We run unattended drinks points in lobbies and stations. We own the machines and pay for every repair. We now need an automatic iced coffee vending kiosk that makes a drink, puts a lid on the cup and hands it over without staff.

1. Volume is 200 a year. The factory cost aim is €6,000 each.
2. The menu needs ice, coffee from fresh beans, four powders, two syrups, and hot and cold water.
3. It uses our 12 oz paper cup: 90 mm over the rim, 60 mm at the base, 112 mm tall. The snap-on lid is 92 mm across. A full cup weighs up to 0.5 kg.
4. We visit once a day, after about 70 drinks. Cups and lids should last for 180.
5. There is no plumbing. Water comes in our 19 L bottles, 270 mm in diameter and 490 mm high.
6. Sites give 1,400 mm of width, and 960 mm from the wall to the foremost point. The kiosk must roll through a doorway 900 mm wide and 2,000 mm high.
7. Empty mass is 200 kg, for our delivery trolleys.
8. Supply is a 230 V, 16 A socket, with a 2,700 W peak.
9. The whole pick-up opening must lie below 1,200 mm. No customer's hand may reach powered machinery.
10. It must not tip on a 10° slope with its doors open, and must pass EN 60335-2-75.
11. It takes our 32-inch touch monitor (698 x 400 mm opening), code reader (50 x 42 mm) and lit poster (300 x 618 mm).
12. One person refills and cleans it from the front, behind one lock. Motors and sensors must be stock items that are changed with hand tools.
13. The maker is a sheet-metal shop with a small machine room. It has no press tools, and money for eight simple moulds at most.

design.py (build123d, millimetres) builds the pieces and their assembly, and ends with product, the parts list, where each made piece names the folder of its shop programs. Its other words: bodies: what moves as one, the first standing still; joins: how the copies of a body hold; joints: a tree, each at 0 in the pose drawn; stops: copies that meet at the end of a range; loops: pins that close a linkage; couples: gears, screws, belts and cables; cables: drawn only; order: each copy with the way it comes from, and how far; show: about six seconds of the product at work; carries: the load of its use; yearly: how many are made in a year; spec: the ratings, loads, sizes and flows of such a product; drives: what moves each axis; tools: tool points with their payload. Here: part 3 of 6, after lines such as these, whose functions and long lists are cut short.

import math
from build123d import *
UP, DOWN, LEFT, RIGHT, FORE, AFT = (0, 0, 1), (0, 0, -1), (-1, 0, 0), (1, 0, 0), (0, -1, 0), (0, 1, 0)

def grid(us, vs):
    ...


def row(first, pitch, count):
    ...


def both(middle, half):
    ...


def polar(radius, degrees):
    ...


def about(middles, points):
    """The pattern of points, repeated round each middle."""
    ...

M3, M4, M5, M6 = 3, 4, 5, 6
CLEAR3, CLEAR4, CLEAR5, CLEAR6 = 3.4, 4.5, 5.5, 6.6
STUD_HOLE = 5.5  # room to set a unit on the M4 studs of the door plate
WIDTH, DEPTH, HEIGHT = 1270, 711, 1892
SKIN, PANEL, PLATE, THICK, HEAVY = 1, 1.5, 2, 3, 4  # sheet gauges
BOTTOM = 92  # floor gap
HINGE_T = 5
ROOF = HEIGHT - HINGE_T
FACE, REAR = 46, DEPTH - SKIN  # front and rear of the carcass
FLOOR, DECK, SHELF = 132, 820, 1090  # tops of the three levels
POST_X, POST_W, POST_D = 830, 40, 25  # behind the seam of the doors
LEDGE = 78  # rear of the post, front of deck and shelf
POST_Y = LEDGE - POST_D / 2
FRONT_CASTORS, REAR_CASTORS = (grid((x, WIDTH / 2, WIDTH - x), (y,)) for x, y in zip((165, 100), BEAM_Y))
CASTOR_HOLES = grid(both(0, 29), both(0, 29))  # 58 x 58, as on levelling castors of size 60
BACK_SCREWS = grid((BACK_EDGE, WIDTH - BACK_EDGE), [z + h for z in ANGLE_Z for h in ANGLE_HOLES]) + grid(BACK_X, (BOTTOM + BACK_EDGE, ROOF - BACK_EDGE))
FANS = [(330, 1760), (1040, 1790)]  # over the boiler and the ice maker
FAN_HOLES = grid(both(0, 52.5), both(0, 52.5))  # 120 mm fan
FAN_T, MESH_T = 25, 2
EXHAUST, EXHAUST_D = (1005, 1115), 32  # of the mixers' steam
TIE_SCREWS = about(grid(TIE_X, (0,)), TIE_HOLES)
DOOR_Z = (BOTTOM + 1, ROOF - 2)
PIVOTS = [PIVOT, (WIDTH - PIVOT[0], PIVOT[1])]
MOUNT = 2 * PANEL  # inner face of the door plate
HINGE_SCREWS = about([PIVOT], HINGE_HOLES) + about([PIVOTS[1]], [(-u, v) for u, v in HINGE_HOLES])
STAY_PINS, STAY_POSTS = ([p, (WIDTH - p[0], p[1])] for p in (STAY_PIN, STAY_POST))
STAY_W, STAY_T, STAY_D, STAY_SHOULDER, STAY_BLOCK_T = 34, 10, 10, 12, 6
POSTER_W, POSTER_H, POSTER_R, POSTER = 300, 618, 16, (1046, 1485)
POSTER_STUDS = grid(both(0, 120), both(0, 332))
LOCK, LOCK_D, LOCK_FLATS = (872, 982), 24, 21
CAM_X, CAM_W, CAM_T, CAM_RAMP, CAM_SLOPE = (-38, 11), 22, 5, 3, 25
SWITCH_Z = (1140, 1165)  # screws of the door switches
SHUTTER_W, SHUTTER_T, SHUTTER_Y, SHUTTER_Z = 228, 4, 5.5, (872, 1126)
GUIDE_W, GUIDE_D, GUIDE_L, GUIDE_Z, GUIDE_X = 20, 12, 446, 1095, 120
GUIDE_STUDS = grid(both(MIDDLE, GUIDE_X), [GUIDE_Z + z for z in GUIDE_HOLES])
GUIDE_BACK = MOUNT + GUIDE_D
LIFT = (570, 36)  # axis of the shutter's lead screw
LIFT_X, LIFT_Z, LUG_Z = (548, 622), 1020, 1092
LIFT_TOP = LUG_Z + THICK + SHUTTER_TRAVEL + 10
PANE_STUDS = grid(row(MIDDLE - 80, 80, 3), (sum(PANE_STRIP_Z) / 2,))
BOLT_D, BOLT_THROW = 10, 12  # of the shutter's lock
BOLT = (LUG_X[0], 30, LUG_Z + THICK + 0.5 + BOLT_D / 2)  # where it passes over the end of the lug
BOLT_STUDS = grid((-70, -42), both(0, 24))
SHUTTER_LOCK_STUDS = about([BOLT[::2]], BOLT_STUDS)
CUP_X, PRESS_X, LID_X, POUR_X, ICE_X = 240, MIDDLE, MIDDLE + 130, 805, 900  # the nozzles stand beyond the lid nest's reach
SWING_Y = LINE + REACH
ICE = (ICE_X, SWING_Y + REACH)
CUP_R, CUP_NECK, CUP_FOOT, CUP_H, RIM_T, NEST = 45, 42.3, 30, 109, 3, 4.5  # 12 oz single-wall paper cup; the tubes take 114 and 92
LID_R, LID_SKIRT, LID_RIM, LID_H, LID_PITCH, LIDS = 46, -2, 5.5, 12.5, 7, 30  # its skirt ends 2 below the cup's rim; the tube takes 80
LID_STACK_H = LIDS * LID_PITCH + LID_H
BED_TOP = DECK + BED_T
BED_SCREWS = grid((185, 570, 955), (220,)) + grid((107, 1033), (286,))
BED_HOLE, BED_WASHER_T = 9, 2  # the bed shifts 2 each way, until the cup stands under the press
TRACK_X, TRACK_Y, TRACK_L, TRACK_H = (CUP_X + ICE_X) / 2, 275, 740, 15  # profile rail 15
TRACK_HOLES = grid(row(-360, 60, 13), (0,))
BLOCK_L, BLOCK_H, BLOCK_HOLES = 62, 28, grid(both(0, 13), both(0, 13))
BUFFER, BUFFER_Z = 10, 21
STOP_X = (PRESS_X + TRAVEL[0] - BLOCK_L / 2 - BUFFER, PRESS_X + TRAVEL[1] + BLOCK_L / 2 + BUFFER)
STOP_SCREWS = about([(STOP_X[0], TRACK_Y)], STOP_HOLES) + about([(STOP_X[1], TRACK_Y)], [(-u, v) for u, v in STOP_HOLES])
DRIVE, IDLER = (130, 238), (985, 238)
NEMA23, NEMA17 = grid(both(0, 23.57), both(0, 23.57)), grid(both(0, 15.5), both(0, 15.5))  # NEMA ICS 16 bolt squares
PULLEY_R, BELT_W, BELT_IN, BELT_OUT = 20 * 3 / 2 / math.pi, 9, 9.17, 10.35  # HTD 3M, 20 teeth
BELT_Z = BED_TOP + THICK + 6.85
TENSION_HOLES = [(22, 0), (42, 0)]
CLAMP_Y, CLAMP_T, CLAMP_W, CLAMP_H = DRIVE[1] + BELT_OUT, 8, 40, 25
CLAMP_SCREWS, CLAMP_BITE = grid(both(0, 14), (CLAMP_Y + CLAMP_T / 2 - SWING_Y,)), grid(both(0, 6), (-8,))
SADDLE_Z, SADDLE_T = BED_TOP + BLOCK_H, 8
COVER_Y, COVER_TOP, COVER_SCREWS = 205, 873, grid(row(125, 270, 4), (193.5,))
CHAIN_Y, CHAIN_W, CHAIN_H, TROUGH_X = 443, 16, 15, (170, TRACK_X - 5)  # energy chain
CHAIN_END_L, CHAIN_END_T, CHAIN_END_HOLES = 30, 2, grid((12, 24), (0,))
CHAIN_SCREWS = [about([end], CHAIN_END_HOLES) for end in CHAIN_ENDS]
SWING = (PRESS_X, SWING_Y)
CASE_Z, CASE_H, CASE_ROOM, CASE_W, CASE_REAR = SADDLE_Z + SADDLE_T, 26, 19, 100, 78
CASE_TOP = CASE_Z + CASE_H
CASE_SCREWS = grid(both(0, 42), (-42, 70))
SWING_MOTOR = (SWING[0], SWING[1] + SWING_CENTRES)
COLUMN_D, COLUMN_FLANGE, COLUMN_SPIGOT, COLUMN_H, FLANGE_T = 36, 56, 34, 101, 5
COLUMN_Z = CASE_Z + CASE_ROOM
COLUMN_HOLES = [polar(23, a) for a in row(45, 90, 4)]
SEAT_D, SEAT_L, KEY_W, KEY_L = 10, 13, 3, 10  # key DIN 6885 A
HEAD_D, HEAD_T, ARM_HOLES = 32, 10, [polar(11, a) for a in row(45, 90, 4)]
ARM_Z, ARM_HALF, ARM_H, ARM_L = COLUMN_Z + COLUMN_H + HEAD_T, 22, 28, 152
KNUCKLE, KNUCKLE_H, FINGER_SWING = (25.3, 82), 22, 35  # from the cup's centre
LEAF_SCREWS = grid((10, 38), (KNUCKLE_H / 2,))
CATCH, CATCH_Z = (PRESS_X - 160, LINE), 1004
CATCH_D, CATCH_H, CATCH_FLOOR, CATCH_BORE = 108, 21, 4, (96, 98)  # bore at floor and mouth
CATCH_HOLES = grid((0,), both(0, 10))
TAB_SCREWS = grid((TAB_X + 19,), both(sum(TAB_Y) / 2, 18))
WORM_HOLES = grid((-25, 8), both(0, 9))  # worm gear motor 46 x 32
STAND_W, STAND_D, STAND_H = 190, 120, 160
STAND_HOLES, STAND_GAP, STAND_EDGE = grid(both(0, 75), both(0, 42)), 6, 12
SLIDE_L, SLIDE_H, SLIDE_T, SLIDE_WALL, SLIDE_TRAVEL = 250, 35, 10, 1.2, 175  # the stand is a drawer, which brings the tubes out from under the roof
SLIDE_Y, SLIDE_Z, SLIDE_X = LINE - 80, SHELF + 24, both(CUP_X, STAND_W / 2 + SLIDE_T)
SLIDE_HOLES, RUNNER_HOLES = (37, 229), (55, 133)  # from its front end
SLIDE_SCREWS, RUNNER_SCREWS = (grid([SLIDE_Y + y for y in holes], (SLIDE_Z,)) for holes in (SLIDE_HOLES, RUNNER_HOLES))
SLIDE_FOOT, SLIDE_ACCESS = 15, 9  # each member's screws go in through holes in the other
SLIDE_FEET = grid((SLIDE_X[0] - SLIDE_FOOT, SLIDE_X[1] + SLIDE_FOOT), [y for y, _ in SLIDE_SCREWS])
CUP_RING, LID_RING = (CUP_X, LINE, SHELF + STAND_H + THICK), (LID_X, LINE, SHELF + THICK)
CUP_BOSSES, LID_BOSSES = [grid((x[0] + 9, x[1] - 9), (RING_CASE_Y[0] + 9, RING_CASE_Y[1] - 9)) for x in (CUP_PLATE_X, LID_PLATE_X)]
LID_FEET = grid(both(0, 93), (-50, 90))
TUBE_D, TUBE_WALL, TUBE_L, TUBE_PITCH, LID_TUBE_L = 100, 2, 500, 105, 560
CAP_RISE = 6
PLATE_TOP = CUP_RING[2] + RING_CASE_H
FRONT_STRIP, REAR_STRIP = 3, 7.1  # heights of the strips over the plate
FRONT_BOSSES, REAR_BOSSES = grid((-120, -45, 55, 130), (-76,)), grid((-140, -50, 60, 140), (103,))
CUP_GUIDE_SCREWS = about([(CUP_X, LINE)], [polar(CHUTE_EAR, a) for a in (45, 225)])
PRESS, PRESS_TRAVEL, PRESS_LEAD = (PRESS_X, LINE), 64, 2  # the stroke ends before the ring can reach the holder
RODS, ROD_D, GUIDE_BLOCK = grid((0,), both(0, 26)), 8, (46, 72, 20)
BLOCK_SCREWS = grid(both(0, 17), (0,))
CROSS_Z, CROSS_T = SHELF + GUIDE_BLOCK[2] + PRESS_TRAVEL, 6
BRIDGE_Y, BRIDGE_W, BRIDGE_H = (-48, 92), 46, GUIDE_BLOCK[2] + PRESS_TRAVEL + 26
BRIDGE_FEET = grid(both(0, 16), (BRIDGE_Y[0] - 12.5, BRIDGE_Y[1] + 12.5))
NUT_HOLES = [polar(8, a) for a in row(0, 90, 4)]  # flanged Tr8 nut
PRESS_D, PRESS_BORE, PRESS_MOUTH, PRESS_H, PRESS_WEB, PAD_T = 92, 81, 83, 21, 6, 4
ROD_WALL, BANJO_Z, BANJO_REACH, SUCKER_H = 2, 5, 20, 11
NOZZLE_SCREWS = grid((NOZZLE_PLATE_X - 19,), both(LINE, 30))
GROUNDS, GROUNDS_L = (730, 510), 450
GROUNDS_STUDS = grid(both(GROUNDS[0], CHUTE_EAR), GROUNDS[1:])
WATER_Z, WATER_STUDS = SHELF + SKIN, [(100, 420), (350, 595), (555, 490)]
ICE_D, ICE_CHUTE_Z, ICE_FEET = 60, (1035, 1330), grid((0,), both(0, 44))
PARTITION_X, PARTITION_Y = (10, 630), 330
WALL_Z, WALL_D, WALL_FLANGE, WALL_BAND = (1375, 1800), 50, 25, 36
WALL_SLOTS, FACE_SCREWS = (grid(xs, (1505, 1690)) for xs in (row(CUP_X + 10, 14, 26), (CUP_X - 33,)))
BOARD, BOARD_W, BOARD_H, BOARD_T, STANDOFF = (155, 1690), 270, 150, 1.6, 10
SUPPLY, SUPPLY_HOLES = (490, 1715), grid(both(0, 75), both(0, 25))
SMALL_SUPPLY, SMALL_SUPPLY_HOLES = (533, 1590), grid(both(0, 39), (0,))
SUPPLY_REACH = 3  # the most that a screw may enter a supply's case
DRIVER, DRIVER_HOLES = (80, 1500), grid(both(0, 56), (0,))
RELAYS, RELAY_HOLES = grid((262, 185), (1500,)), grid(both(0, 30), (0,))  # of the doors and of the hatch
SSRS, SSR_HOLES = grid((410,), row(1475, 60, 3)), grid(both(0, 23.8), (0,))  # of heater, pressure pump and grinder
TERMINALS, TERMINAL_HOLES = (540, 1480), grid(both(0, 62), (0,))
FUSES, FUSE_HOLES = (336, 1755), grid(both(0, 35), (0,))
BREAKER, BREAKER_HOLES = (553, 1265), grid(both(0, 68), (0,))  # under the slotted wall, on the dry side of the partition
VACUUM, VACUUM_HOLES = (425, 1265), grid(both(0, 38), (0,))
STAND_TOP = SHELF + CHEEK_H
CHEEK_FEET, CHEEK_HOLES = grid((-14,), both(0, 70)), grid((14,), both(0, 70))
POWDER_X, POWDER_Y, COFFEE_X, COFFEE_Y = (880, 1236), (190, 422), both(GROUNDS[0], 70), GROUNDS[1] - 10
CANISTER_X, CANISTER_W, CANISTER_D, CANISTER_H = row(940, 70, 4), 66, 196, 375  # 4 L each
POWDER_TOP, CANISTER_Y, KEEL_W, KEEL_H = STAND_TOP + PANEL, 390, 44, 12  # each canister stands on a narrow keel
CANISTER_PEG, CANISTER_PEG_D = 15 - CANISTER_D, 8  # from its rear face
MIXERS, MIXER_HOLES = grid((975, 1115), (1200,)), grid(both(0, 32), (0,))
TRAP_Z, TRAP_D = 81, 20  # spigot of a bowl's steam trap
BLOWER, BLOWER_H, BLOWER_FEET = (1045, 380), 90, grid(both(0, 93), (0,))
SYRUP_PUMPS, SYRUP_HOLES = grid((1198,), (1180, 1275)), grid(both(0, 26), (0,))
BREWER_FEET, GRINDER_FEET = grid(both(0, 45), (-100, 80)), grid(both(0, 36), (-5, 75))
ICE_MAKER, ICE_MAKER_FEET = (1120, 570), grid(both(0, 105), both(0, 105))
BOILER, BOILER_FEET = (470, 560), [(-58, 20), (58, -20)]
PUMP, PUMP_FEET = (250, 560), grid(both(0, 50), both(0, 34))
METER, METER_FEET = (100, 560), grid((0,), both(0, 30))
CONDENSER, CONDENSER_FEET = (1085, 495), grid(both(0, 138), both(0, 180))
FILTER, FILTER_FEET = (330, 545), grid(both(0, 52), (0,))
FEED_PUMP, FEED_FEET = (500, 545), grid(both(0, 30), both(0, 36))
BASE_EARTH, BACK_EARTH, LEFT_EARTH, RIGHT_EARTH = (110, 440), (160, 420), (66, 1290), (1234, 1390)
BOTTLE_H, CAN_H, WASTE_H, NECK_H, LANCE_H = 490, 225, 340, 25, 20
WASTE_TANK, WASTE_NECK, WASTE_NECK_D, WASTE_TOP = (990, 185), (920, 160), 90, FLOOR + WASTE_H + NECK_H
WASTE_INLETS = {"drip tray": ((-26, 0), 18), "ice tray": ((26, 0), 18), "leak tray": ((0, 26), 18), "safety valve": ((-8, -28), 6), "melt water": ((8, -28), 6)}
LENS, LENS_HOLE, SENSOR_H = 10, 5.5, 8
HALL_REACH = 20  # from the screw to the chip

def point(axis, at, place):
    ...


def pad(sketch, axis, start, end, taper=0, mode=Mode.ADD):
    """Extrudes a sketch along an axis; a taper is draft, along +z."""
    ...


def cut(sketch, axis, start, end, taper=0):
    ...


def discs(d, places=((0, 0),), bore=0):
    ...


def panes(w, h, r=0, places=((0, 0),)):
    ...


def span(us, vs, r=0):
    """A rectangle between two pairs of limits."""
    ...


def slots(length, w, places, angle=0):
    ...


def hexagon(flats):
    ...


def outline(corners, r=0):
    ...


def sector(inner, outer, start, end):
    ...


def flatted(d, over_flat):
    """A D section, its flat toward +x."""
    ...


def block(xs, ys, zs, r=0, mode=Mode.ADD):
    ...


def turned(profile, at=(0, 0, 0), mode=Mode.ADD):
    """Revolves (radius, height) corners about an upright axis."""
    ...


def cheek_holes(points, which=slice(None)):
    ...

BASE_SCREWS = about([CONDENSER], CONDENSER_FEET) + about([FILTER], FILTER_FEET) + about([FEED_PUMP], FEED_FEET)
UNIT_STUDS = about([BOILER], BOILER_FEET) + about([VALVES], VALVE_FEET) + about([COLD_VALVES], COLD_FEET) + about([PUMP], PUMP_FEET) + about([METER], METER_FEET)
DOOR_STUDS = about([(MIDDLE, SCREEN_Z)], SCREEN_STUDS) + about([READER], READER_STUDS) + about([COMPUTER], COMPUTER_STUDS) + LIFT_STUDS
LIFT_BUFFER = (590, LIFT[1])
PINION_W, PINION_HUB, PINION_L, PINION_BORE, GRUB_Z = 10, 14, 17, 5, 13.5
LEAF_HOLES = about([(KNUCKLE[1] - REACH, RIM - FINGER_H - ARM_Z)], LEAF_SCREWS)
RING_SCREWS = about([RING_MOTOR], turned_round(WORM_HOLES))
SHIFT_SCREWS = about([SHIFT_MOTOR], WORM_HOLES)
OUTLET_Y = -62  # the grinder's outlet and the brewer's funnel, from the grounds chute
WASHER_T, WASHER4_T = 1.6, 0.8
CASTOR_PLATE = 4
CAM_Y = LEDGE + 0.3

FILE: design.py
def make_lock_nut():
    with BuildPart() as nut:
        pad(hexagon(30), "y", PANEL, PANEL + 6)
        cut(discs(LOCK_D), "y", PANEL, PANEL + 6)
    return nut.part


def make_door_switch():
    """With its plunger pressed in by the shut door."""
    with BuildPart() as switch:
        pad(span((30, LEDGE - 2), (SWITCH_Z[0] - 9, SWITCH_Z[1] + 9), 2), "x", -4, 4)
        pad(discs(6, [(0, sum(SWITCH_Z) / 2)]), "y", PANEL, 30)
        cut(discs(CLEAR4, grid((POST_Y,), SWITCH_Z)), "x", -4, 4)
    return switch.part


BOLT_COLLAR = (-44, -40)


def make_shutter_lock():
    """About the bolt. Its nose reaches under the lug, which presses a plunger: the contacts close only with the shutter down and the bolt shot."""
    back, lug = MOUNT - BOLT[1], LUG_Z - BOLT[2]
    with BuildPart() as lock:
        pad(span((-86, -26), both(0, 30), 3), "y", back, back + PLATE)
        pad(span((-86, -26), both(0, 17), 2), "y", back, 10)
        block((-30, 12), (-5, 9), (-17, lug - 2))
        pad(discs(5, [(7, 2)]), "z", lug - 2, lug)
        cut(discs(BOLT_D + 0.2), "x", -86, -26)
        cut(discs(BOLT_D + 4.4), "x", BOLT_COLLAR[0] - BOLT_THROW, BOLT_COLLAR[1])
        cut(discs(STUD_HOLE, BOLT_STUDS), "y", back, back + PLATE)
    return lock.part


def make_shutter_bolt():
    with BuildPart() as bolt:
        pad(discs(BOLT_D), "x", -72, BOLT_THROW - 2)
        chamfer(bolt.edges().filter_by(GeomType.CIRCLE), 1.5)
        pad(discs(BOLT_D + 4), "x", *BOLT_COLLAR)
    return bolt.part


def make_bay_lamp():
    with BuildPart() as lamp:
        block(both(0, 90), (-8, 0), (-7, 7), 2)
    return lamp.part


def make_fan():
    with BuildPart() as fan:
        pad(panes(120, 120, 6), "y", -FAN_T, 0)
        cut(discs(115.6), "y", -FAN_T, 0)
        pad(discs(42) + panes(118, 4) + panes(4, 118), "y", -3.4, 0)
        pad(discs(42), "y", -24, 0)
        for a in row(0, 360 / 7, 7):
            with Locations(Pos(0, -14, 0) * Rot(0, a, 0) * Pos(37, 0, 0) * Rot(35, 0, 0)):
                Box(36, 1.5, 26)
        cut(discs(4.4, FAN_HOLES), "y", -FAN_T, 0)
    return fan.part


def make_gland():
    with BuildPart() as gland:
        pad(discs(20), "y", 0, 9)
        pad(hexagon(25), "y", -6.5, 0)
        pad(discs(24), "y", -27, -6.5)
        cut(discs(10), "y", -27, 9)
    return gland.part


def make_gland_nut():
    with BuildPart() as nut:
        pad(hexagon(26), "y", SKIN, SKIN + 6)
        cut(discs(20), "y", SKIN, SKIN + 6)
    return nut.part


# ======== Bought motors and drive parts; a motor's face lies on z = 0 and its shaft points to +z ========

def stepper(side, length, holes, hole, deep, pilot, pilot_h, shaft):
    with BuildPart() as motor:
        block(both(0, side / 2), both(0, side / 2), (-length, 0))
        chamfer(motor.edges().filter_by(Axis.Z), 4)
        pad(discs(pilot), "z", 0, pilot_h)
        block((-8, 8), (side / 2 - 1, side / 2 + 5), (2 - length, 9 - length))  # socket of its leads
        cut(discs(hole, holes), "z", -deep, 0)
        cut(discs(shaft + 0.1), "z", -22.1, pilot_h)
        if hole > M5:  # its corners are cut away behind the flange, for the heads of the screws
            cut(panes(19.2, 19.2, 4.8, [(x + math.copysign(4.8, x), y + math.copysign(4.8, y)) for x, y in holes]), "z", -length, -deep)
    return motor.part


def motor_shaft(d, length, over_flat=0, flat=0):
    with BuildPart() as shaft:
        pad(discs(d), "z", -22, length - flat)
        if flat:
            pad(flatted(d, over_flat), "z", length - flat, length)
    return shaft.part


def make_travel_motor():
    return stepper(56.4, 56, NEMA23, 5.1, 5, 38.1, 1.6, 6.35)


def make_nema17(length, shaft):
    return stepper(42.3, length, NEMA17, M3, 4.5, 22, 2, shaft)


def make_lead_nut():
    with BuildPart() as nut:
        turned([(4, -13.5), (5.1, -13.5), (5.1, -3.5), (11, -3.5), (11, 0), (5.1, 0), (5.1, 1.5), (4, 1.5)])
        cut(discs(M3, NUT_HOLES), "z", -3.5, 0)
    return nut.part


def make_worm_motor():
    with BuildPart() as motor:
        block((-31.5, 14.5), (-16, 16), (-25, 0), 3)
        pad(discs(24.4, [(0, -12.5)]), "x", -62.5, -31.5)
        pad(discs(10, [(0, -12.5)]), "x", -65, -62.5)
        pad(discs(10), "z", 0, 0.8)
        cut(discs(6.1), "z", -22.1, 0.8)
        cut(discs(M3, WORM_HOLES), "z", -5, 0)
    return motor.part


def track_section(play=0):
    w, waist = 7.5 + play, 5.5 + play
    half = [(w, 0), (w, 6.7), (waist, 8.7), (waist, 10.2), (w, 12), (w, TRACK_H + play)]
    return outline(half + [(-y, z) for y, z in half[::-1]])


def make_track():
    with BuildPart() as track:
        pad(track_section(), "x", *both(0, TRACK_L / 2))
        with Locations(*[(x, y, TRACK_H) for x, y in TRACK_HOLES]):
            CounterBoreHole(CLEAR4 / 2, 3.75, 5.3)
    return track.part


def make_track_block():
    with BuildPart() as runner:
        block(both(0, 19.7), both(0, 17), (4.3, BLOCK_H))
        block(both(0, BLOCK_L / 2), both(0, 16.5), (4.3, BLOCK_H - 1))
        cut(track_section(0.05), "x", -BLOCK_L, BLOCK_L)
        cut(discs(M4, BLOCK_HOLES), "z", BLOCK_H - 5, BLOCK_H)
    return runner.part


def belt_wheel():
    """Twenty grooves between two flanges, about the belt's middle."""
    pad(discs(2 * BELT_IN), "z", -5.15, 5.15)
    cut(discs(2, [polar(BELT_IN - 0.3, a) for a in row(9, 18, 20)]), "z", -5.15, 5.15)
    for z in (-6.35, 5.15):
        pad(discs(23), "z", z, z + 1.2)


def make_pulley():
    with BuildPart() as pulley:
        belt_wheel()
        pad(discs(14), "z", -13.85, -6.35)
        cut(discs(6.35), "z", -14, 7)
        cut(discs(M3, [(0, -10)]), "x", 0, 7)
    return pulley.part


def make_idler():
    with BuildPart() as idler:
        belt_wheel()
        cut(discs(5.1), "z", -7, 7)
    return idler.part


def make_idler_stud():
    with BuildPart() as stud:
        turned([(0, -17), (2.5, -17), (2.5, -6.85), (4, -6.85), (4, -6.45), (2.5, -6.45), (2.5, 6.45), (4.5, 6.45), (4.5, 10), (0, 10)])
        cut(hexagon(3), "z", 7.5, 10)
    return stud.part


def make_belt():
    length = IDLER[0] - DRIVE[0]
    with BuildPart() as belt:
        pad(slots(length + 2 * BELT_OUT, 2 * BELT_OUT, [(length / 2, 0)]), "z", *both(0, BELT_W / 2))
        cut(slots(length + 2 * BELT_IN, 2 * BELT_IN, [(length / 2, 0)]), "z", *both(0, BELT_W / 2))
    return belt.part


JAW_T = THICK + BELT_OUT - BELT_IN


def make_belt_jaw():
    with BuildPart() as jaw:
        pad(outline([(-JAW_T, -CLAMP_H), (THICK - JAW_T, -CLAMP_H), (THICK - JAW_T, -13), (0, -13), (0, -2), (-JAW_T, -2)]), "x", *both(0, CLAMP_W / 2))
        cut(discs(CLEAR3, CLAMP_BITE), "y", -JAW_T, 0)
    return jaw.part


KNUCKLES = ((0, 6), (KNUCKLE_H - 6, KNUCKLE_H))
LEAF_X = ARM_HALF - KNUCKLE[0]


def make_fixed_leaf():
    """Of the self-closing hinge, about its pin, with the lugs that end its swing."""
    with BuildPart() as leaf:
        block((LEAF_X, LEAF_X + PANEL), (3.3, 44), (0, KNUCKLE_H))
        pad(discs(2.5), "z", 0, KNUCKLE_H)
        for zs in KNUCKLES:
            pad(discs(6) + span((LEAF_X, 0), (0, 4)) + Rot(0, 0, FINGER_SWING) * span((LEAF_X + 2 * PANEL, 2), (-8, 0)), "z", *zs)
        cut(discs(CLEAR3, LEAF_SCREWS), "x", LEAF_X, 0)
    return leaf.part

def make_moving_leaf():
    xs = (LEAF_X + PANEL, LEAF_X + 2 * PANEL)
    with BuildPart() as leaf:
        block(xs, (-24, -3.3), (0, KNUCKLE_H))
        pad(discs(6) + span(xs, (-4, 0)), "z", KNUCKLES[0][1] + 0.1, KNUCKLES[1][0] - 0.1)
        cut(discs(2.6), "z", 0, KNUCKLE_H)
    return leaf.part


def make_sensor():
    with BuildPart() as sensor:
        block((-12, 16), (-6, 6), (0, SENSOR_H), 1.5)
        pad(discs(5, [(LENS, 0)]), "z", -1.5, 0)
        cut(discs(3.2), "z", 0, SENSOR_H)
    return sensor.part


def make_hall_switch():
    with BuildPart() as switch:
        block((-12, HALL_REACH + 4), (-6, 6), (0, SENSOR_H), 1.5)
        cut(discs(3.2), "z", 0, SENSOR_H)
    return switch.part


def make_chain_end():
    """The chain leaves it toward -x; the links are drawn among the cables."""
    with BuildPart() as end:
        block((0, CHAIN_END_L), both(0, CHAIN_W / 2), (0, CHAIN_H))
        block((0, CHAIN_END_L), both(0, 5), (CHAIN_END_T, CHAIN_H), mode=Mode.SUBTRACT)
        cut(discs(CLEAR3, CHAIN_END_HOLES), "z", 0, CHAIN_END_T)
    return end.part


RUNNER_H, BALLS, RUNNER_LUG = 26.6, grid((5.8,), both(0, 14.8)), 235


def make_slide_rail():
    """About the front end of its back."""
    with BuildPart() as rail:
        pad(span((0, SLIDE_T - 0.8), both(0, SLIDE_H / 2)), "y", 0, SLIDE_L)
        cut(span((SLIDE_WALL, SLIDE_T), both(0, SLIDE_H / 2 - SLIDE_WALL)), "y", 0, SLIDE_L - 3)
        pad(discs(4, BALLS), "y", 4, SLIDE_L - 3)
        block((0, 4.5), (RUNNER_LUG - SLIDE_TRAVEL - 3, RUNNER_LUG - SLIDE_TRAVEL), (6, 10))  # ends the travel
        cut(discs(4.3, grid(SLIDE_HOLES, (0,))) + discs(SLIDE_ACCESS, grid(RUNNER_HOLES, (0,))), "x", 0, SLIDE_WALL)
    return rail.part


def make_slide_runner():
    with BuildPart() as runner:
        pad(span((3.2, SLIDE_T), both(0, RUNNER_H / 2)), "y", 0, SLIDE_L - 3)
        cut(span((0, SLIDE_T - SLIDE_WALL), both(0, RUNNER_H / 2 - SLIDE_WALL)) + discs(4.1, BALLS), "y", 0, SLIDE_L)
        block((2.5, SLIDE_T), (RUNNER_LUG, RUNNER_LUG + 3), (6, 10))
        cut(discs(4.3, grid(RUNNER_HOLES, (0,))) + discs(SLIDE_ACCESS, grid(SLIDE_HOLES, (0,))), "x", 0, SLIDE_T)
    return runner.part


def make_banjo():
    """Its hollow screw also holds the crosshead on the rod."""
    with BuildPart() as banjo:
        turned([(0, -12), (2, -12), (M5 / 2, -11.5), (M5 / 2, 0), (5, 0), (5, 2 * BANJO_Z), (0, 2 * BANJO_Z)])
        pad(hexagon(8), "z", 2 * BANJO_Z, 13)
        pad(discs(8, [(0, BANJO_Z)]), "x", 0, BANJO_REACH)
        cut(discs(2), "z", -12, BANJO_Z + 2)
        cut(discs(2.5, [(0, BANJO_Z)]), "x", 0, BANJO_REACH)
    return banjo.part


def make_sucker_screw():
    """Holds the press ring on the rod."""
    with BuildPart() as fitting:
        turned([(1, 6.5), (2, 6.5), (2, 0), (M5 / 2, 0), (M5 / 2, -11.5), (2, -12), (1, -12)])
        pad(hexagon(8) - discs(2), "z", 0, 3)
    return fitting.part


def make_sucker():
    with BuildPart() as cup:
        turned([(2, 3), (3.6, 3), (3.6, 5.8), (5.9, 8.1), (7.5, SUCKER_H - 0.4), (7.5, SUCKER_H), (5, 9.2), (2, 9.2)])
    return cup.part


# ======== Cups and lids, about the underside of the lowest rim ========

CUP_INSIDE = [(CUP_NECK - 0.5, RIM_T), (CUP_NECK - 0.5, 0), (CUP_FOOT - 0.2, 5 - CUP_H), (0, 5 - CUP_H)]
CUP_OUTSIDE = [(0, 4.5 - CUP_H), (CUP_FOOT - 0.8, 4.5 - CUP_H), (CUP_FOOT - 0.8, -CUP_H), (CUP_FOOT, -CUP_H), (CUP_NECK, 0), (CUP_R, 0), (CUP_R, RIM_T)]


def make_cup():
    with BuildPart() as cup:
        turned(CUP_OUTSIDE + CUP_INSIDE)
    return cup.part


def rims(first, pitch, count, inner, outer, t):
    return [corner for z in row(first, pitch, count) for corner in ((inner, z), (outer, z), (outer, z + t), (inner, z + t))]


def make_cup_stack():
    count = 40
    with BuildPart() as stack:
        turned([(0, -CUP_H), (CUP_FOOT, -CUP_H), *rims(0, NEST, count, CUP_NECK, CUP_R, RIM_T), (0, (count - 1) * NEST + RIM_T)])
    return stack.part


def make_lid():
    with BuildPart() as lid:
        shoulder = LID_SKIRT + LID_RIM
        bead = [(CUP_R + 0.1, RIM_T), (CUP_R + 0.1, 0), (CUP_R - 0.4, -0.1), (CUP_R - 0.4, -0.4), (CUP_R + 0.6, LID_SKIRT)]  # snaps under the cup's rim
        turned([(LID_R, LID_SKIRT), (LID_R, shoulder), (40, shoulder), (38, LID_H), (0, LID_H), (0, LID_H - 0.5), (37.6, LID_H - 0.5), (39.6, RIM_T), *bead])
    return lid.part


def make_lid_stack():
    """About the lowest lid, on which it lies."""
    second = LID_SKIRT + LID_PITCH
    with BuildPart() as stack:
        turned([(0, LID_H), (40.5, LID_H), (40.5, second), *rims(second, LID_PITCH, LIDS, 42, LID_R, LID_RIM)[1:], (38, LID_STACK_H), (0, LID_STACK_H)])
    return stack.part


def make_tube_cap():
    with BuildPart() as cap:
        turned([(TUBE_D / 2, -12), (53, -12), (53, 1), (52, 2), (47, 2), (46, CAP_RISE + 2), (0, CAP_RISE + 2), (0, CAP_RISE), (44.3, CAP_RISE), (45.3, 0), (TUBE_D / 2, 0)])
    return cap.part


# ======== Bought ingredient and water units, each about the middle of its seat ========

def foot_plate(xs, ys, feet):
    block(xs, ys, (0, THICK), 4)
    cut(discs(CLEAR4, feet), "z", 0, THICK)


def make_canister():
    """About the auger's axis, at its rear face. Its front is lifted 3 mm to draw the peg."""
    half, top = CANISTER_W / 2, CANISTER_H - 25
    with BuildPart() as canister:
        block(both(0, half), (-CANISTER_D, 0), (-25, top), 5)
        cut(outline([(-12.5, -12.5), (12.5, -12.5), (half - 2, 40), (half - 2, top), (2 - half, top), (2 - half, 40)]), "y", 4 - CANISTER_D, -4)
        pad(discs(30), "y", -CANISTER_D - 22, -CANISTER_D)
        cut(discs(25), "y", -CANISTER_D - 22, 4 - CANISTER_D)
        cut(discs(12.2), "y", -4, 0)
        cut(panes(CANISTER_W - KEEL_W, KEEL_H, 0, grid(both(0, half), (KEEL_H / 2 - 25,))), "y", -CANISTER_D, 0)
        turned([(0, -3), (CANISTER_PEG_D / 2 - 1, -3), (CANISTER_PEG_D / 2, -2), (CANISTER_PEG_D / 2, 0), (0, 0)], (0, CANISTER_PEG, -25))
    return canister.part


def make_canister_lid():
    top = CANISTER_H - 25
    with BuildPart() as lid:
        block(both(0, CANISTER_W / 2), (-CANISTER_D, 0), (top, top + 8), 5)
        block(both(0, 12), (-CANISTER_D - 8, -CANISTER_D), (top + 4, top + 8))
    return lid.part


def make_canister_spout():
    mouth = -CANISTER_D - 38
    with BuildPart() as spout:
        pad(discs(35), "y", mouth - 14, -CANISTER_D - 8)
        block(both(0, 12), both(mouth, 13), (-62, 0), 4)
        cut(discs(30), "y", mouth - 12, -CANISTER_D - 8)
        block(both(0, 10), both(mouth, 11), (-62, 0), 3, Mode.SUBTRACT)
    return spout.part


AUGER_END, DOG_Z, DOG_STROKE = POWDER_Y[1] + PANEL - CANISTER_Y, (11, 20), 6


def make_auger():
    """About its motor's face, like the two parts of its coupling."""
    with BuildPart() as auger:
        for a in (0, 180):
            pad(sector(5.5, 9.5, a, a + 40), "z", AUGER_END - 8.5, AUGER_END - 3)
        pad(discs(20), "z", AUGER_END - 3.5, AUGER_END - 0.2)
        pad(discs(12), "z", AUGER_END - 1, AUGER_END + 14.5)
        pad(discs(6), "z", AUGER_END, AUGER_END + 218.5)
        for z in row(AUGER_END + 22.5, 16, 13):
            with Locations(Pos(0, 0, z) * Rot(18, 0, 0)):
                Cylinder(11.5, 2)
    return auger.part


def make_dog_hub():
    with BuildPart() as hub:
        pad(discs(16), "z", 3, DOG_Z[0] - DOG_STROKE)
        pad(flatted(10, 9), "z", 3, DOG_Z[1])
        pad(discs(12), "z", DOG_Z[1], DOG_Z[1] + 1.5)
        cut(flatted(5.92, 5.46), "z", 3, 14)
    return hub.part


def make_dog():
    """If its teeth meet the auger's end on, it gives way, and springs in as the motor turns."""
    with BuildPart() as dog:
        pad(discs(18) - flatted(10.2, 9.2), "z", *DOG_Z)
        pad(discs(18, bore=12.4), "z", DOG_Z[1], AUGER_END - 4.5)
        for a in (0, 180):
            cut(sector(5, 10, a, a + 140), "z", DOG_Z[1] + 4, AUGER_END)
    return dog.part


def make_mixer_base():
    with BuildPart() as base:
        pad(panes(78, 24, 5), "y", -THICK, 0)
        pad(discs(48), "y", -8, 0)
        pad(discs(38), "y", 0, 65)
        cut(discs(4.1), "y", -8, 30)
        cut(discs(CLEAR4, MIXER_HOLES), "y", -THICK, 0)
    return base.part


FUNNEL, FUNNEL_H = (0, -44, 0), 70


def make_mixer_bowl():
    with BuildPart() as bowl:
        pad(discs(46), "y", -68, -8)
        turned([(0, 10), (15, 10), (15, 32), (41, 58), (41, FUNNEL_H), (0, FUNNEL_H)], FUNNEL)
        pad(discs(10, [(0, -55)]), "z", -40, -15)
        cut(discs(41), "y", -65.5, -8)
        turned([(0, 10), (13, 10), (13, 33), (39, 59), (39, FUNNEL_H), (0, FUNNEL_H)], FUNNEL, Mode.SUBTRACT)
        cut(discs(7, [(0, -55)]), "z", -40, -15)
    return bowl.part


def make_steam_trap():
    """Room air goes down its sleeve with the powder, and takes the steam round the sleeve's lower edge to the spigot."""
    with BuildPart() as trap:
        pad(discs(82, [FUNNEL[:2]], 66), "z", FUNNEL_H, 92)
        pad(discs(TRAP_D, [(0, TRAP_Z)]), "y", -6, 25)
        cut(discs(78, [FUNNEL[:2]], 69), "z", FUNNEL_H, 90.5)
        cut(discs(TRAP_D - 3, [(0, TRAP_Z)]), "y", -7, 25)
    return trap.part


def make_blower():
    with BuildPart() as blower:
        foot_plate(both(0, 101), both(0, 40), BLOWER_FEET)
        block(both(0, 85), both(0, 40), (0, BLOWER_H - 20), 8)
        pad(discs(TRAP_D, grid([x - BLOWER[0] for x, _ in MIXERS], (0,)), TRAP_D - 3), "z", BLOWER_H - 20, BLOWER_H)
        pad(discs(EXHAUST_D - 4, [(EXHAUST[0] - BLOWER[0], EXHAUST[1] - SHELF)], EXHAUST_D - 8), "y", 40, 60)
    return blower.part


def make_whipper():
    with BuildPart() as whipper:
        pad(discs(4), "y", -22, 29.9)
        pad(discs(30), "y", -22, -20)
        pad(panes(28, 2) + panes(2, 28), "y", -28, -22)
    return whipper.part


def make_syrup_pump():
    with BuildPart() as pump:
        pad(panes(64, 22, 5), "y", -THICK, 0)
        pad(discs(40), "y", -24, 0)
        pad(discs(30), "y", 0, 45)
        pad(discs(5, grid(both(0, 9), (-8,))), "y", -34, -24)
        cut(discs(CLEAR4, SYRUP_HOLES), "y", -THICK, 0)
    return pump.part


GROUP_Y, GROUP_Z, PORT_Z = (-88, 44), 28, 17


def make_brewer():
    """The fixed part: the gear motor with its two position switches, and the track in which the brew group plugs onto drive and water."""
    with BuildPart() as brewer:
        foot_plate(both(0, 56), (-110, 90), BREWER_FEET)
        block(both(0, 56), (GROUP_Y[0], 68), (0, GROUP_Z + 8))
        cut(span(both(0, 52.2), (GROUP_Z, GROUP_Z + 4.2)) + span(both(0, 48.4), (GROUP_Z, GROUP_Z + 8)), "y", *GROUP_Y)
        block(both(0, 36), (GROUP_Y[1], 90), (0, 190))
        pad(discs(8, grid(both(0, 25), (PORT_Z,))), "y", -102, GROUP_Y[0])  # water inlet and coffee outlet
        cut(discs(76), "z", 0, GROUP_Z)
    return brewer.part


def make_brew_group():
    """Pulls out to the front for rinsing, once the catch in its grip is pressed."""
    front, rear = GROUP_Y
    with BuildPart() as unit:
        block(both(0, 52), GROUP_Y, (GROUP_Z, GROUP_Z + 4))
        cut(discs(76), "z", GROUP_Z, GROUP_Z + 4)
        for xs in ((-48, -40), (40, 48)):  # side frames
            pad(outline([(front, GROUP_Z), (rear, GROUP_Z), (rear, 190), (-20, 190), (front, 130)]), "x", *xs)
        pad(discs(80, [(0, 95)]), "x", -52, 52)  # crank gears
        pad(discs(56, [(0, 5)]), "z", 110, 215)  # chamber and piston
        block((-42, 42), (front, -36), (90, 128))
        block(both(0, 25), (front - 16, front), (100, 118), 3)  # grip
        turned([(0, 128), (14, 128), (14, 185), (27, 222), (25, 222), (12, 186), (12, 135), (0, 135)], (0, OUTLET_Y, 0))
    return unit.part


BURRS, HOPPER_Z = (0, 35), 130


def make_grinder():
    with BuildPart() as grinder:
        foot_plate(both(0, 44), (-14, 84), GRINDER_FEET)
        block(both(0, 29), both(BURRS[1], 31), (0, 80), 5)
        pad(panes(62, 2, 0, grid((0,), row(BURRS[1] - 21, 7, 7))), "z", 10, 70)
        pad(discs(82, [BURRS]), "z", 80, HOPPER_Z)
        pad(discs(18, [(46, BURRS[1])]), "z", 100, 140)  # grind setting
        pad(outline([(0, 112), (0, 84), (OUTLET_Y + 12, 50), (OUTLET_Y + 12, -14), (OUTLET_Y - 12, -14), (OUTLET_Y - 12, 66)]), "x", -12, 12)
        cut(panes(20, 20, 0, [(0, OUTLET_Y)]), "z", -14, 50)
        cut(discs(50.4, [BURRS]), "z", HOPPER_Z - 20, HOPPER_Z)
    return grinder.part


def make_hopper():
    """With its slide pushed in, it lifts off the grinder and comes out to the front to be filled."""
    with BuildPart() as hopper:
        turned([(22.5, -20), (25, -20), (25, 14), (90, 120), (90, 285), (87.5, 285), (87.5, 120.5), (22.5, 14.5)])
        pad(panes(58, 58, 4) - discs(45), "z", 3, 11)
        block(both(0, 24), (-80, -28), (6, 8), 3)  # the slide, open
    return hopper.part


def make_hopper_lid():
    with BuildPart() as lid:
        turned([(0, 285), (90, 285), (90, 277), (92, 277), (92, 288), (15, 292), (15, 302), (0, 302)])
    return lid.part


def make_ice_maker():
    """Gear motor, auger evaporator and float tank."""
    with BuildPart() as maker:
        foot_plate(both(0, 115), both(0, 115), ICE_MAKER_FEET)
        block((-85, 85), (-80, 80), (0, 90), 20)
        pad(discs(130), "z", 90, 300)
        pad(discs(72, [(-10, -78)]), "z", 90, 200)
        block((55, 110), (-35, 35), (190, 285), 8)
    return maker.part


def make_ice_bin():
    """Insulated, with the solenoid gate and the spout that ends over the chute."""
    x, y, z = ICE[0] - ICE_MAKER[0], ICE[1] - ICE_MAKER[1], ICE_CHUTE_Z[1] - SHELF + 2
    with BuildPart() as store:
        turned([(0, 300), (115, 300), (115, 560), (119, 560), (119, 575), (0, 582)])
        pad(outline([(-100, 380), (-100, 315), (x + 20, z + 18), (x + 20, z), (x - 20, z), (x - 20, z + 60)]), "y", *both(y, 20))
        block((-150, -105), both(y, 18), (362, 425), 3)
        cut(panes(36, 36, 0, [(x, y)]), "z", z, z + 40)
    return store.part


def make_boiler():
    with BuildPart() as boiler:
        foot_plate(both(0, 68), both(0, 30), BOILER_FEET)
        block(both(0, 30), both(0, 25), (0, 30))
        turned([(0, 22), (32, 24), (45, 36), (45, 156), (32, 168), (0, 170)])
        pad(discs(8, grid(both(0, 18), (10,))), "z", 160, 190)  # heater's terminals
        pad(discs(17, [(0, -16)]), "z", 160, 182)  # thermostat
        pad(discs(10, [(0, 50)]), "x", -62, 0)  # inlet
        pad(discs(10, [(0, 140)]), "y", -62, 0)  # outlet
    return boiler.part


VALVE_X, COLD_X = row(-54, 36, 4), row(-36, 36, 3)


def make_valve_block(xs, feet):
    with BuildPart() as valves:
        foot_plate(both(0, xs[-1] + 36), both(0, 15), feet)
        block(both(0, xs[-1] + 18), both(0, 15), (0, 28))
        pad(panes(28, 28, 4, grid(xs, (0,))), "z", 30, 68)
        pad(discs(12, grid(xs, (0,))), "z", 28, 74)
        pad(discs(8, grid(xs, (16,))), "y", -28, 0)
        pad(discs(8, [(0, 16)]), "y", 0, 28)
    return valves.part


def make_pressure_pump():
    with BuildPart() as pump:
        foot_plate(both(0, 60), both(0, 42), PUMP_FEET)
        for xs in ((-44, -34), (34, 44)):  # rubber mounts
            block(xs, both(0, 20), (0, 66), 3)
        block(both(0, 28), both(0, 24), (24, 76), 5)
        pad(discs(20, [(0, 50)]), "x", -52, 52)
        pad(discs(9, [(0, 50)]), "x", -68, 68)
    return pump.part


def make_flowmeter():
    with BuildPart() as meter:
        foot_plate(both(0, 20), both(0, 38), METER_FEET)
        pad(discs(42), "z", 0, 62)
        pad(discs(7, [(0, 50)]), "x", -34, 34)
    return meter.part


def make_condensing_unit():
    with BuildPart() as unit:
        foot_plate(both(0, 150), both(0, 200), CONDENSER_FEET)
        block(both(0, 125), (135, 190), (0, 240))
        cut(panes(5, 12, 0, grid(row(-108, 12, 19), (188,))), "z", 15, 225)
        pad(discs(215, [(0, 125)], 205), "y", 95, 135)
        pad(discs(80, [(0, 125)]), "y", 45, 135)
        with BuildPart() as compressor:
            block((-105, 105), (-165, -10), (THICK, 185), 70)
            fillet(compressor.edges().group_by(Axis.Z)[-1], 45)
        pad(discs(18, [(115, 20)]), "z", 0, 130)  # drier
    return unit.part


def make_filter():
    with BuildPart() as cartridge:
        foot_plate(both(0, 62), both(0, 40), FILTER_FEET)
        turned([(0, 0), (38, 0), (40, 260), (28, 285), (28, 320), (0, 320)])
        pad(discs(10, [(0, 303)]), "x", -42, 42)
    return cartridge.part


def make_feed_pump():
    with BuildPart() as pump:
        foot_plate(both(0, 40), both(0, 44), FEED_FEET)
        pad(discs(52, [(0, 28)]), "x", -55, 30)
        block((30, 70), both(0, 27), (2, 58), 4)
        pad(discs(9, grid((50,), both(0, 14))), "z", 58, 75)
    return pump.part


def make_bottle():
    outside = [(0, 0), (120, 0), (135, 15), (135, 110), (129, 120), (135, 130), (135, 250), (129, 260), (135, 270), (135, 350), (100, 395), (28, 430), (28, BOTTLE_H)]
    with BuildPart() as bottle:
        turned(outside + [(26, BOTTLE_H), (26, 429), (99, 393), (127, 349), (127, 15), (119, 2), (0, 2)])
    return bottle.part


def make_lance(neck, length, d):
    """A cap with a dip tube, about the mouth of the vessel's neck."""
    with BuildPart() as lance:
        turned([(d / 2 - 1, -length), (d / 2, -length), (d / 2, 0), (neck / 2, 0), (neck / 2, -16), (neck / 2 + 2, -16), (neck / 2 + 2, 3), (d / 2, 3), (d / 2, LANCE_H), (d / 2 - 1, LANCE_H)])
    return lance.part


def make_water_lance():
    with BuildPart() as lance:
        add(make_lance(56, BOTTLE_H - 10, 8))
        pad(discs(26, bore=7), "z", 25 - BOTTLE_H, 50 - BOTTLE_H)  # float
    return lance.part


def make_waste_cap():
    """The drain hoses pass through it. Its float trips at 14 L, which leaves room for all that melts in the ice bin."""
    r = WASTE_NECK_D / 2
    with BuildPart() as cap:
        turned([(0, -125), (13, -125), (13, -100), (4, -100), (4, 0), (r, 0), (r, -16), (r + 2, -16), (r + 2, 3), (7, 3), (7, LANCE_H), (0, LANCE_H)])
        for place, d in WASTE_INLETS.values():
            cut(discs(d + 0.2, [place]), "z", 0, 3)
    return cap.part


def vessel(w, d, h, r, neck=None, neck_d=48):
    """A moulded tank or bin with 2 mm walls; without a neck it is open."""
    with BuildPart() as tank:
        block(both(0, w / 2), both(0, d / 2), (0, h), r)
        block(both(0, w / 2 - 2), both(0, d / 2 - 2), (2, h - 2 * bool(neck)), r - 2, Mode.SUBTRACT)
        if neck:
            pad(discs(neck_d, [neck]), "z", h, h + NECK_H)
            cut(discs(neck_d - 4, [neck]), "z", h - 2, h + NECK_H)
    return tank.part


def make_syrup_can():
    return vessel(110, 110, CAN_H, 20, (0, 0))


def make_waste_tank():
    return vessel(270, 210, WASTE_H, 25, (WASTE_NECK[0] - WASTE_TANK[0], WASTE_NECK[1] - WASTE_TANK[1]), WASTE_NECK_D)


def make_grounds_bin():
    return vessel(180, 180, 400, 25)


# ======== Bought electrical units; those on the partition stand toward -y ========

def make_breaker_box():
    with BuildPart() as box:
        pad(panes(147, 40, 2), "y", -THICK, 0)
        pad(panes(120, 150, 4), "y", -70, 0)
        block((18, 54), (-80, -70), (-15, 30))
        block((24, 48), (-88, -80), (7, 15))  # mains switch
        cut(discs(CLEAR4, BREAKER_HOLES), "y", -THICK, 0)
    return box.part


LUG_AXIS = 2.6  # height of its barrel


def make_earth_lug():
    with BuildPart() as lug:
        pad(discs(9) + span(both(0, 2), (0, 12)), "z", 0, 0.8)
        pad(discs(5, [(0, LUG_AXIS)], 3), "y", 10, 20)
        cut(discs(4.3), "z", 0, 0.8)
    return lug.part


def power_supply(length, w, holes, thread):
    with BuildPart() as supply:
        pad(panes(length, w), "y", -30, 0)
        cut(span((-length / 2, 17 - length / 2), both(0, w / 2)), "y", -30, -14)  # terminals
        cut(panes(3, w - 40, 0, grid(row(-20, 8, 9), (0,))), "y", -30, -28)
        cut(discs(thread, holes), "y", -SUPPLY_REACH - 0.5, 0)
    return supply.part


def make_supply():
    return power_supply(215, 115, SUPPLY_HOLES, M4)


def make_small_supply():
    return power_supply(129, 97, SMALL_SUPPLY_HOLES, M3)


def wall_unit(holes, w, h, d, screws):
    """A case on a 3 mm base with two ears, and rows of terminal screws on its front."""
    with BuildPart() as unit:
        pad(panes(2 * holes[1][0] + 11, h, 2), "y", -THICK, 0)
        pad(panes(w, h, 2), "y", -d, 0)
        cut(discs(5, screws), "y", -d, 2 - d)
        cut(discs(CLEAR4, holes), "y", -THICK, 0)
    return unit.part


def make_driver():
    return wall_unit(DRIVER_HOLES, 100, 76, 34, grid(row(-40, 7, 12), (-30,)))


def make_relay():
    return wall_unit(RELAY_HOLES, 48, 36, 36, grid((-15, 0, 15), both(0, 11)))


def make_solid_state_relay():
    return wall_unit(SSR_HOLES, 37, 45, 23, grid(both(0, 12), both(0, 13)))


def make_terminal_strip():
    return wall_unit(TERMINAL_HOLES, 110, 24, 18, grid(row(-45, 10, 10), both(0, 6)))


def make_fuse_block():
    return wall_unit(FUSE_HOLES, 56, 40, 28, grid(row(-21, 14, 4), both(0, 10)))


def make_vacuum_unit():
    return wall_unit(VACUUM_HOLES, 60, 70, 35, grid(both(0, 22), both(0, 27)))


# ======== Fastenings and places ========

def seats(axis, at, places, way):
    """Where the heads of a set of screws bear, and the way that they face."""
    return [(point(axis, at, p), way) for p in places]


HINGES = [(p, z) for p in PIVOTS for z in (BOTTOM, ROOF)]
BRIDGE_TOP = SHELF + BRIDGE_H
STRIP_TOP = PLATE_TOP + REAR_STRIP + THICK
WHEEL_Z, PINION_Z = COLUMN_Z - SEAT_L, COLUMN_Z - SEAT_L - 1
GRINDER_Z = STAND_TOP + HEAVY
LIGHT_STUDS = about([POSTER], POSTER_STUDS)
SLEEVED_STUDS = [p for p in GUIDE_STUDS if p[1] < GUIDE_Z]
BOARD_Y = PARTITION_Y - STANDOFF
SIDE_NAMES, STAY_Z = ("left", "right"), DOOR_Z[0] - STAY_SHOULDER + 0.1

# Each earthed panel has a stud of its own, masked from the coat: the stud's piece and body, where the lug lies, and how far below it the stud begins.
EARTHS = {
    "base": ("Clinch stud", "cabinet", Plane(point("z", FLOOR, BASE_EARTH), RIGHT, UP), PLATE),
    "back": ("Clinch stud", "cabinet", Plane(point("y", REAR, BACK_EARTH), LEFT, FORE), SKIN),
    "left door": ("Clinch stud", "left door", Plane(point("y", MOUNT, LEFT_EARTH), RIGHT, AFT), PANEL),
    "right door": ("Weld stud", "right door", Plane(point("y", PANEL + WASHER_T, RIGHT_EARTH), RIGHT, AFT), WASHER_T),
}
WALL_Y = PARTITION_Y - WALL_D
LUGS = {**{name: lug for name, (_, _, lug, _) in EARTHS.items()}, "wall": Plane(point("y", WALL_Y, FACE_SCREWS[0]), RIGHT, AFT)}  # the slotted wall's is on its lower face screw


def over(plane, height):
    return [(tuple(plane.from_local_coords((0, 0, height))), tuple(round(c) for c in plane.z_dir))]


# name: piece, body, seats. Screws of the carrier, press, stays and lock, and those of the motors, are set with thread-locker, which also seals the
# press rods. None is used near acrylic: the shutter has nylon-ring nuts.
FASTENINGS = {
    **{f"{name} earth stud": (stud, body, over(lug, -below)) for name, (stud, body, lug, below) in EARTHS.items()},
    **{f"{name} earth nut": ("Flange nut", body, over(lug, 0.8)) for name, (_, body, lug, _) in EARTHS.items()},
    **{f"{name} castors": ("Button screw M6x12", "cabinet", seats("z", BOTTOM - CASTOR_PLATE, about(castors, CASTOR_HOLES), DOWN))
       for name, castors in (("front", FRONT_CASTORS), ("rear", REAR_CASTORS))},
    **{f"{side} stay pin": ("Shoulder screw", f"{side} door", seats("z", DOOR_Z[0], [p], DOWN)) for side, p in zip(SIDE_NAMES, STAY_PINS)},
    **{f"{side} stay post": ("Shoulder screw", "cabinet", seats("z", BOTTOM, [p], DOWN)) for side, p in zip(SIDE_NAMES, STAY_POSTS)},
    "lower hinges": ("Security screw M6x12", "cabinet", seats("z", BOTTOM - HINGE_T, HINGE_SCREWS, DOWN)),
    "upper hinges": ("Security screw M6x12", "cabinet", seats("z", HEIGHT, HINGE_SCREWS, UP)),
    "back": ("Tapping screw", "cabinet", seats("y", DEPTH, BACK_SCREWS, AFT)),
    "wall ties": ("Security screw M6x12", "cabinet", seats("z", ROOF + THICK, TIE_SCREWS, UP)),
    "fans": ("Button screw M4x35", "cabinet", seats("y", DEPTH, about(FANS, FAN_HOLES), AFT)),
    "fan nuts": ("Lock nut M4", "cabinet", seats("y", REAR - MESH_T - FAN_T, about(FANS, FAN_HOLES), FORE)),
    "door switches": ("Long tapping screw", "cabinet", [s for way in (LEFT, RIGHT) for s in seats("x", POST_X + way[0] * (POST_W / 2 + 8), grid((POST_Y,), SWITCH_Z), way)]),
    "door studs": ("Clinch stud", "left door", seats("y", PANEL, DOOR_STUDS, AFT)),
    "door nuts": ("Flange nut", "left door", seats("y", MOUNT + PLATE, DOOR_STUDS, AFT)),
    "guide studs": ("Long clinch stud", "left door", seats("y", PANEL, GUIDE_STUDS, AFT)),
    "guide nuts": ("Flange nut", "left door", [s for p in GUIDE_STUDS for s in seats("y", GUIDE_BACK + SKIN * (p in SLEEVED_STUDS), [p], AFT)]),
    "poster studs": ("Weld stud", "right door", seats("y", PANEL, LIGHT_STUDS, AFT)),
    "poster nuts": ("Flange nut", "right door", seats("y", PANEL + THICK + PLATE, LIGHT_STUDS, AFT)),
    "lock cam": ("Button screw M6x12", "lock", seats("y", CAM_Y + CAM_T, [LOCK], AFT)),
    "pane studs": ("Pane stud", "shutter", seats("y", SHUTTER_Y - PANEL, PANE_STUDS, AFT)),
    "pane nuts": ("Lock nut M4", "shutter", seats("y", SHUTTER_Y + SHUTTER_T + THICK, PANE_STUDS, AFT)),
    "lock studs": ("Clinch stud", "left door", seats("y", PANEL, SHUTTER_LOCK_STUDS, AFT)),
    "lock nuts": ("Flange nut", "left door", seats("y", MOUNT + PLATE, SHUTTER_LOCK_STUDS, AFT)),
    "shutter nut": ("Button screw M3x6", "shutter", seats("z", LUG_Z + THICK, about([LIFT], NUT_HOLES[::2]), UP)),
    "shutter motor": ("Button screw M3x6", "left door", seats("z", LIFT_Z + PLATE, about([LIFT], NEMA17), UP)),
    "shutter buffer": ("Buffer", "left door", seats("z", LIFT_TOP, [LIFT_BUFFER], DOWN)),
    "travel buffers": ("Buffer", "cabinet", [s for x, way in zip(STOP_X, (RIGHT, LEFT)) for s in seats("x", x, [(TRACK_Y, BED_TOP + BUFFER_Z)], way)]),
    "travel stops": ("Cap screw M4x10", "cabinet", seats("z", BED_TOP + HEAVY, STOP_SCREWS, UP)),
    "bed washers": ("Bed washer", "cabinet", seats("z", BED_TOP, BED_SCREWS, UP)),
    "bed": ("Cap screw M5x16", "cabinet", seats("z", BED_TOP + BED_WASHER_T, BED_SCREWS, UP)),
    "track": ("Cap screw M4x16", "cabinet", seats("z", BED_TOP + TRACK_H - 5.3, about([(TRACK_X, TRACK_Y)], TRACK_HOLES), UP)),
    "travel motor": ("Cap screw M5x12", "cabinet", seats("z", DECK - 5, about([DRIVE], NEMA23), DOWN)),
    "pulley": ("Set screw", "travel rotor", seats("x", DRIVE[0] + 2.675 + 4, [(DRIVE[1], BELT_Z - 10)], RIGHT)),
    "tensioner": ("Cap screw M4x10", "cabinet", seats("z", BED_TOP + THICK, about([IDLER], TENSION_HOLES), UP)),
    "idler": ("Lock nut M5", "cabinet", seats("z", BED_TOP, [IDLER], DOWN)),
    "saddle": ("Cap screw M4x12", "carriage", seats("z", CASE_Z, about([(PRESS_X, TRACK_Y)], BLOCK_HOLES), UP)),
    "belt block": ("Cap screw M3x16", "carriage", seats("z", CASE_Z, about([SWING], CLAMP_SCREWS), UP)),
    "belt jaw": ("Cap screw M3x10", "carriage", seats("y", CLAMP_Y - JAW_T, about([(PRESS_X, SADDLE_Z)], CLAMP_BITE), FORE)),
    "rail cover": ("Button screw M4x8", "cabinet", seats("z", DECK + SKIN, COVER_SCREWS, UP)),
    "gear case": ("Cap screw M4x35", "carriage", seats("z", CASE_TOP, about([SWING], CASE_SCREWS[::2]), UP)),
    "chain driver": ("Cap screw M4x35", "carriage", seats("z", CASE_TOP + THICK, about([SWING], CASE_SCREWS[1::2]), UP)),
    "fixed chain end": ("Button screw M3x6", "cabinet", seats("z", DECK + CHAIN_END_T, CHAIN_SCREWS[0], UP)),
    "moving chain end": ("Button screw M3x6", "carriage", seats("z", CASE_TOP + THICK + CHAIN_END_T, CHAIN_SCREWS[1], UP)),
    "nest washers": ("Washer M4", "carriage", seats("z", CASE_Z + HEAVY, about([SWING], TAB_SCREWS), UP)),
    "nest bracket": ("Cap screw M4x12", "carriage", seats("z", CASE_Z + HEAVY + WASHER4_T, about([SWING], TAB_SCREWS), UP)),
    "lid nest": ("Button screw M4x10", "carriage", seats("z", CATCH_Z + CATCH_FLOOR, about([CATCH], CATCH_HOLES), UP)),

    "column": ("Cap screw M4x12", "carriage", seats("z", CASE_TOP + FLANGE_T, about([SWING], COLUMN_HOLES), UP)),
    "swing motor": ("Cap screw M3x10", "carriage", seats("z", COLUMN_Z, about([SWING_MOTOR], NEMA17), DOWN)),
    "swing pinion": ("Set screw", "swing rotor", seats("y", SWING_MOTOR[1] + 2 + 4, [(SWING[0], PINION_Z + GRUB_Z)], AFT)),
    "swing wheel": ("Cap screw M4x10", "arm", seats("z", WHEEL_Z - 1, [SWING], DOWN)),
    "arm": ("Button screw M4x8", "arm", seats("z", ARM_Z + THICK, about([SWING], ARM_HOLES), UP)),
    "finger hinge": ("Button screw M3x6", "arm", seats("x", PRESS_X + ARM_HALF + PANEL, about([(SWING_Y, ARM_Z)], LEAF_HOLES), RIGHT)),
    "cup guide": ("Button screw M4x8", "cabinet", seats("z", SHELF + PLATE, CUP_GUIDE_SCREWS, UP)),
    "slide angles": ("Button screw M4x6", "cabinet", seats("z", SHELF - PLATE, SLIDE_FEET, DOWN)),
    "slide rails": ("Button screw M4x6", "cabinet", [s for x, way in zip(SLIDE_X, (RIGHT, LEFT)) for s in seats("x", x + way[0] * SLIDE_WALL, SLIDE_SCREWS, way)]),
    "slide runners": ("Button screw M4x6", "drawer", [s for way in (LEFT, RIGHT) for s in seats("x", CUP_X + way[0] * (STAND_W / 2 + SLIDE_WALL), RUNNER_SCREWS, way)]),
    "cup floor": ("Button screw M4x8", "drawer", seats("z", SHELF + STAND_H - THICK, about([CUP_RING], STAND_HOLES), DOWN)),
    "lid floor": ("Button screw M4x8", "cabinet", seats("z", LID_RING[2], about([LID_RING], LID_FEET), UP)),
    "dispenser plate": ("Long tapping screw", "drawer", seats("z", CUP_RING[2] - THICK, about([CUP_RING], CUP_BOSSES), DOWN)),
    "lid housing": ("Long tapping screw", "cabinet", seats("z", SHELF, about([LID_RING], LID_BOSSES), DOWN)),
    "cup ring motor": ("Sunk screw M3x6", "drawer", seats("z", CUP_RING[2], about([CUP_RING], RING_SCREWS), UP)),
    "lid ring motor": ("Sunk screw M3x6", "cabinet", seats("z", LID_RING[2], about([LID_RING], RING_SCREWS), UP)),
    "shift motor": ("Sunk screw M3x6", "drawer", seats("z", STRIP_TOP - THICK, about([CUP_RING], SHIFT_SCREWS), DOWN)),
    "front strip": ("Long tapping screw", "drawer", seats("z", PLATE_TOP + FRONT_STRIP + THICK, about([CUP_RING], FRONT_BOSSES), UP)),
    "rear strip": ("Long tapping screw", "drawer", seats("z", STRIP_TOP, about([CUP_RING], REAR_BOSSES), UP)),
    "guide block": ("Cap screw M4x25", "cabinet", seats("z", SHELF + GUIDE_BLOCK[2], about([PRESS], BLOCK_SCREWS), UP)),
    "press bridge": ("Button screw M4x8", "cabinet", seats("z", SHELF + PLATE, about([PRESS], BRIDGE_FEET), UP)),
    "press motor": ("Button screw M3x6", "cabinet", seats("z", BRIDGE_TOP - PLATE, about([PRESS], NEMA17), DOWN)),
    "press nut": ("Cap screw M3x10", "press", seats("z", CROSS_Z, about([PRESS], NUT_HOLES[1::2]), DOWN)),
    "press rods": ("Banjo", "press", seats("z", CROSS_Z + CROSS_T, about([PRESS], RODS), UP)),
    "press ring": ("Suction cup screw", "press", seats("z", SHELF - PLATE - PRESS_WEB, about([PRESS], RODS), DOWN)),
    "nozzles": ("Button screw M4x8", "cabinet", seats("z", SHELF, NOZZLE_SCREWS, UP)),
    "ice chute": ("Button screw M4x8", "cabinet", seats("z", SHELF + PLATE, about([ICE], ICE_FEET), UP)),
    "ice maker": ("Button screw M4x8", "cabinet", seats("z", SHELF + THICK, about([ICE_MAKER], ICE_MAKER_FEET), UP)),
    "brewer": ("Button screw M4x8", "cabinet", seats("z", SHELF + THICK, about([GROUNDS], BREWER_FEET), UP)),
    "chute studs": ("Clinch stud", "cabinet", seats("z", DECK, GROUNDS_STUDS, DOWN)),
    "chute nuts": ("Knurled nut", "cabinet", seats("z", DECK - PANEL - PLATE, GROUNDS_STUDS, DOWN)),
    "blower": ("Button screw M4x8", "cabinet", seats("z", SHELF + THICK, about([BLOWER], BLOWER_FEET), UP)),
    "grinder": ("Button screw M4x8", "cabinet", seats("z", GRINDER_Z + THICK, about([GROUNDS], GRINDER_FEET), UP)),
    "unit studs": ("Clinch stud", "cabinet", seats("z", SHELF, UNIT_STUDS, UP)),
    "unit nuts": ("Flange nut", "cabinet", seats("z", WATER_Z + THICK, UNIT_STUDS, UP)),
    "tray studs": ("Clinch stud", "cabinet", seats("z", WATER_Z, WATER_STUDS, DOWN)),
    "tray nuts": ("Flange nut", "cabinet", seats("z", SHELF - PLATE, WATER_STUDS, DOWN)),
    "base units": ("Button screw M4x8", "cabinet", seats("z", FLOOR + THICK, BASE_SCREWS, UP)),
    "powder cheeks": ("Button screw M4x8", "cabinet", seats("z", SHELF + PANEL, cheek_holes(CHEEK_FEET, slice(0, 1)), UP)),
    "coffee cheeks": ("Button screw M4x8", "cabinet", seats("z", SHELF + PANEL, cheek_holes(CHEEK_FEET, slice(1, 2)), UP)),
    "powder panel": ("Tapping screw", "cabinet", seats("z", POWDER_TOP, cheek_holes(CHEEK_HOLES, slice(0, 1)), UP)),
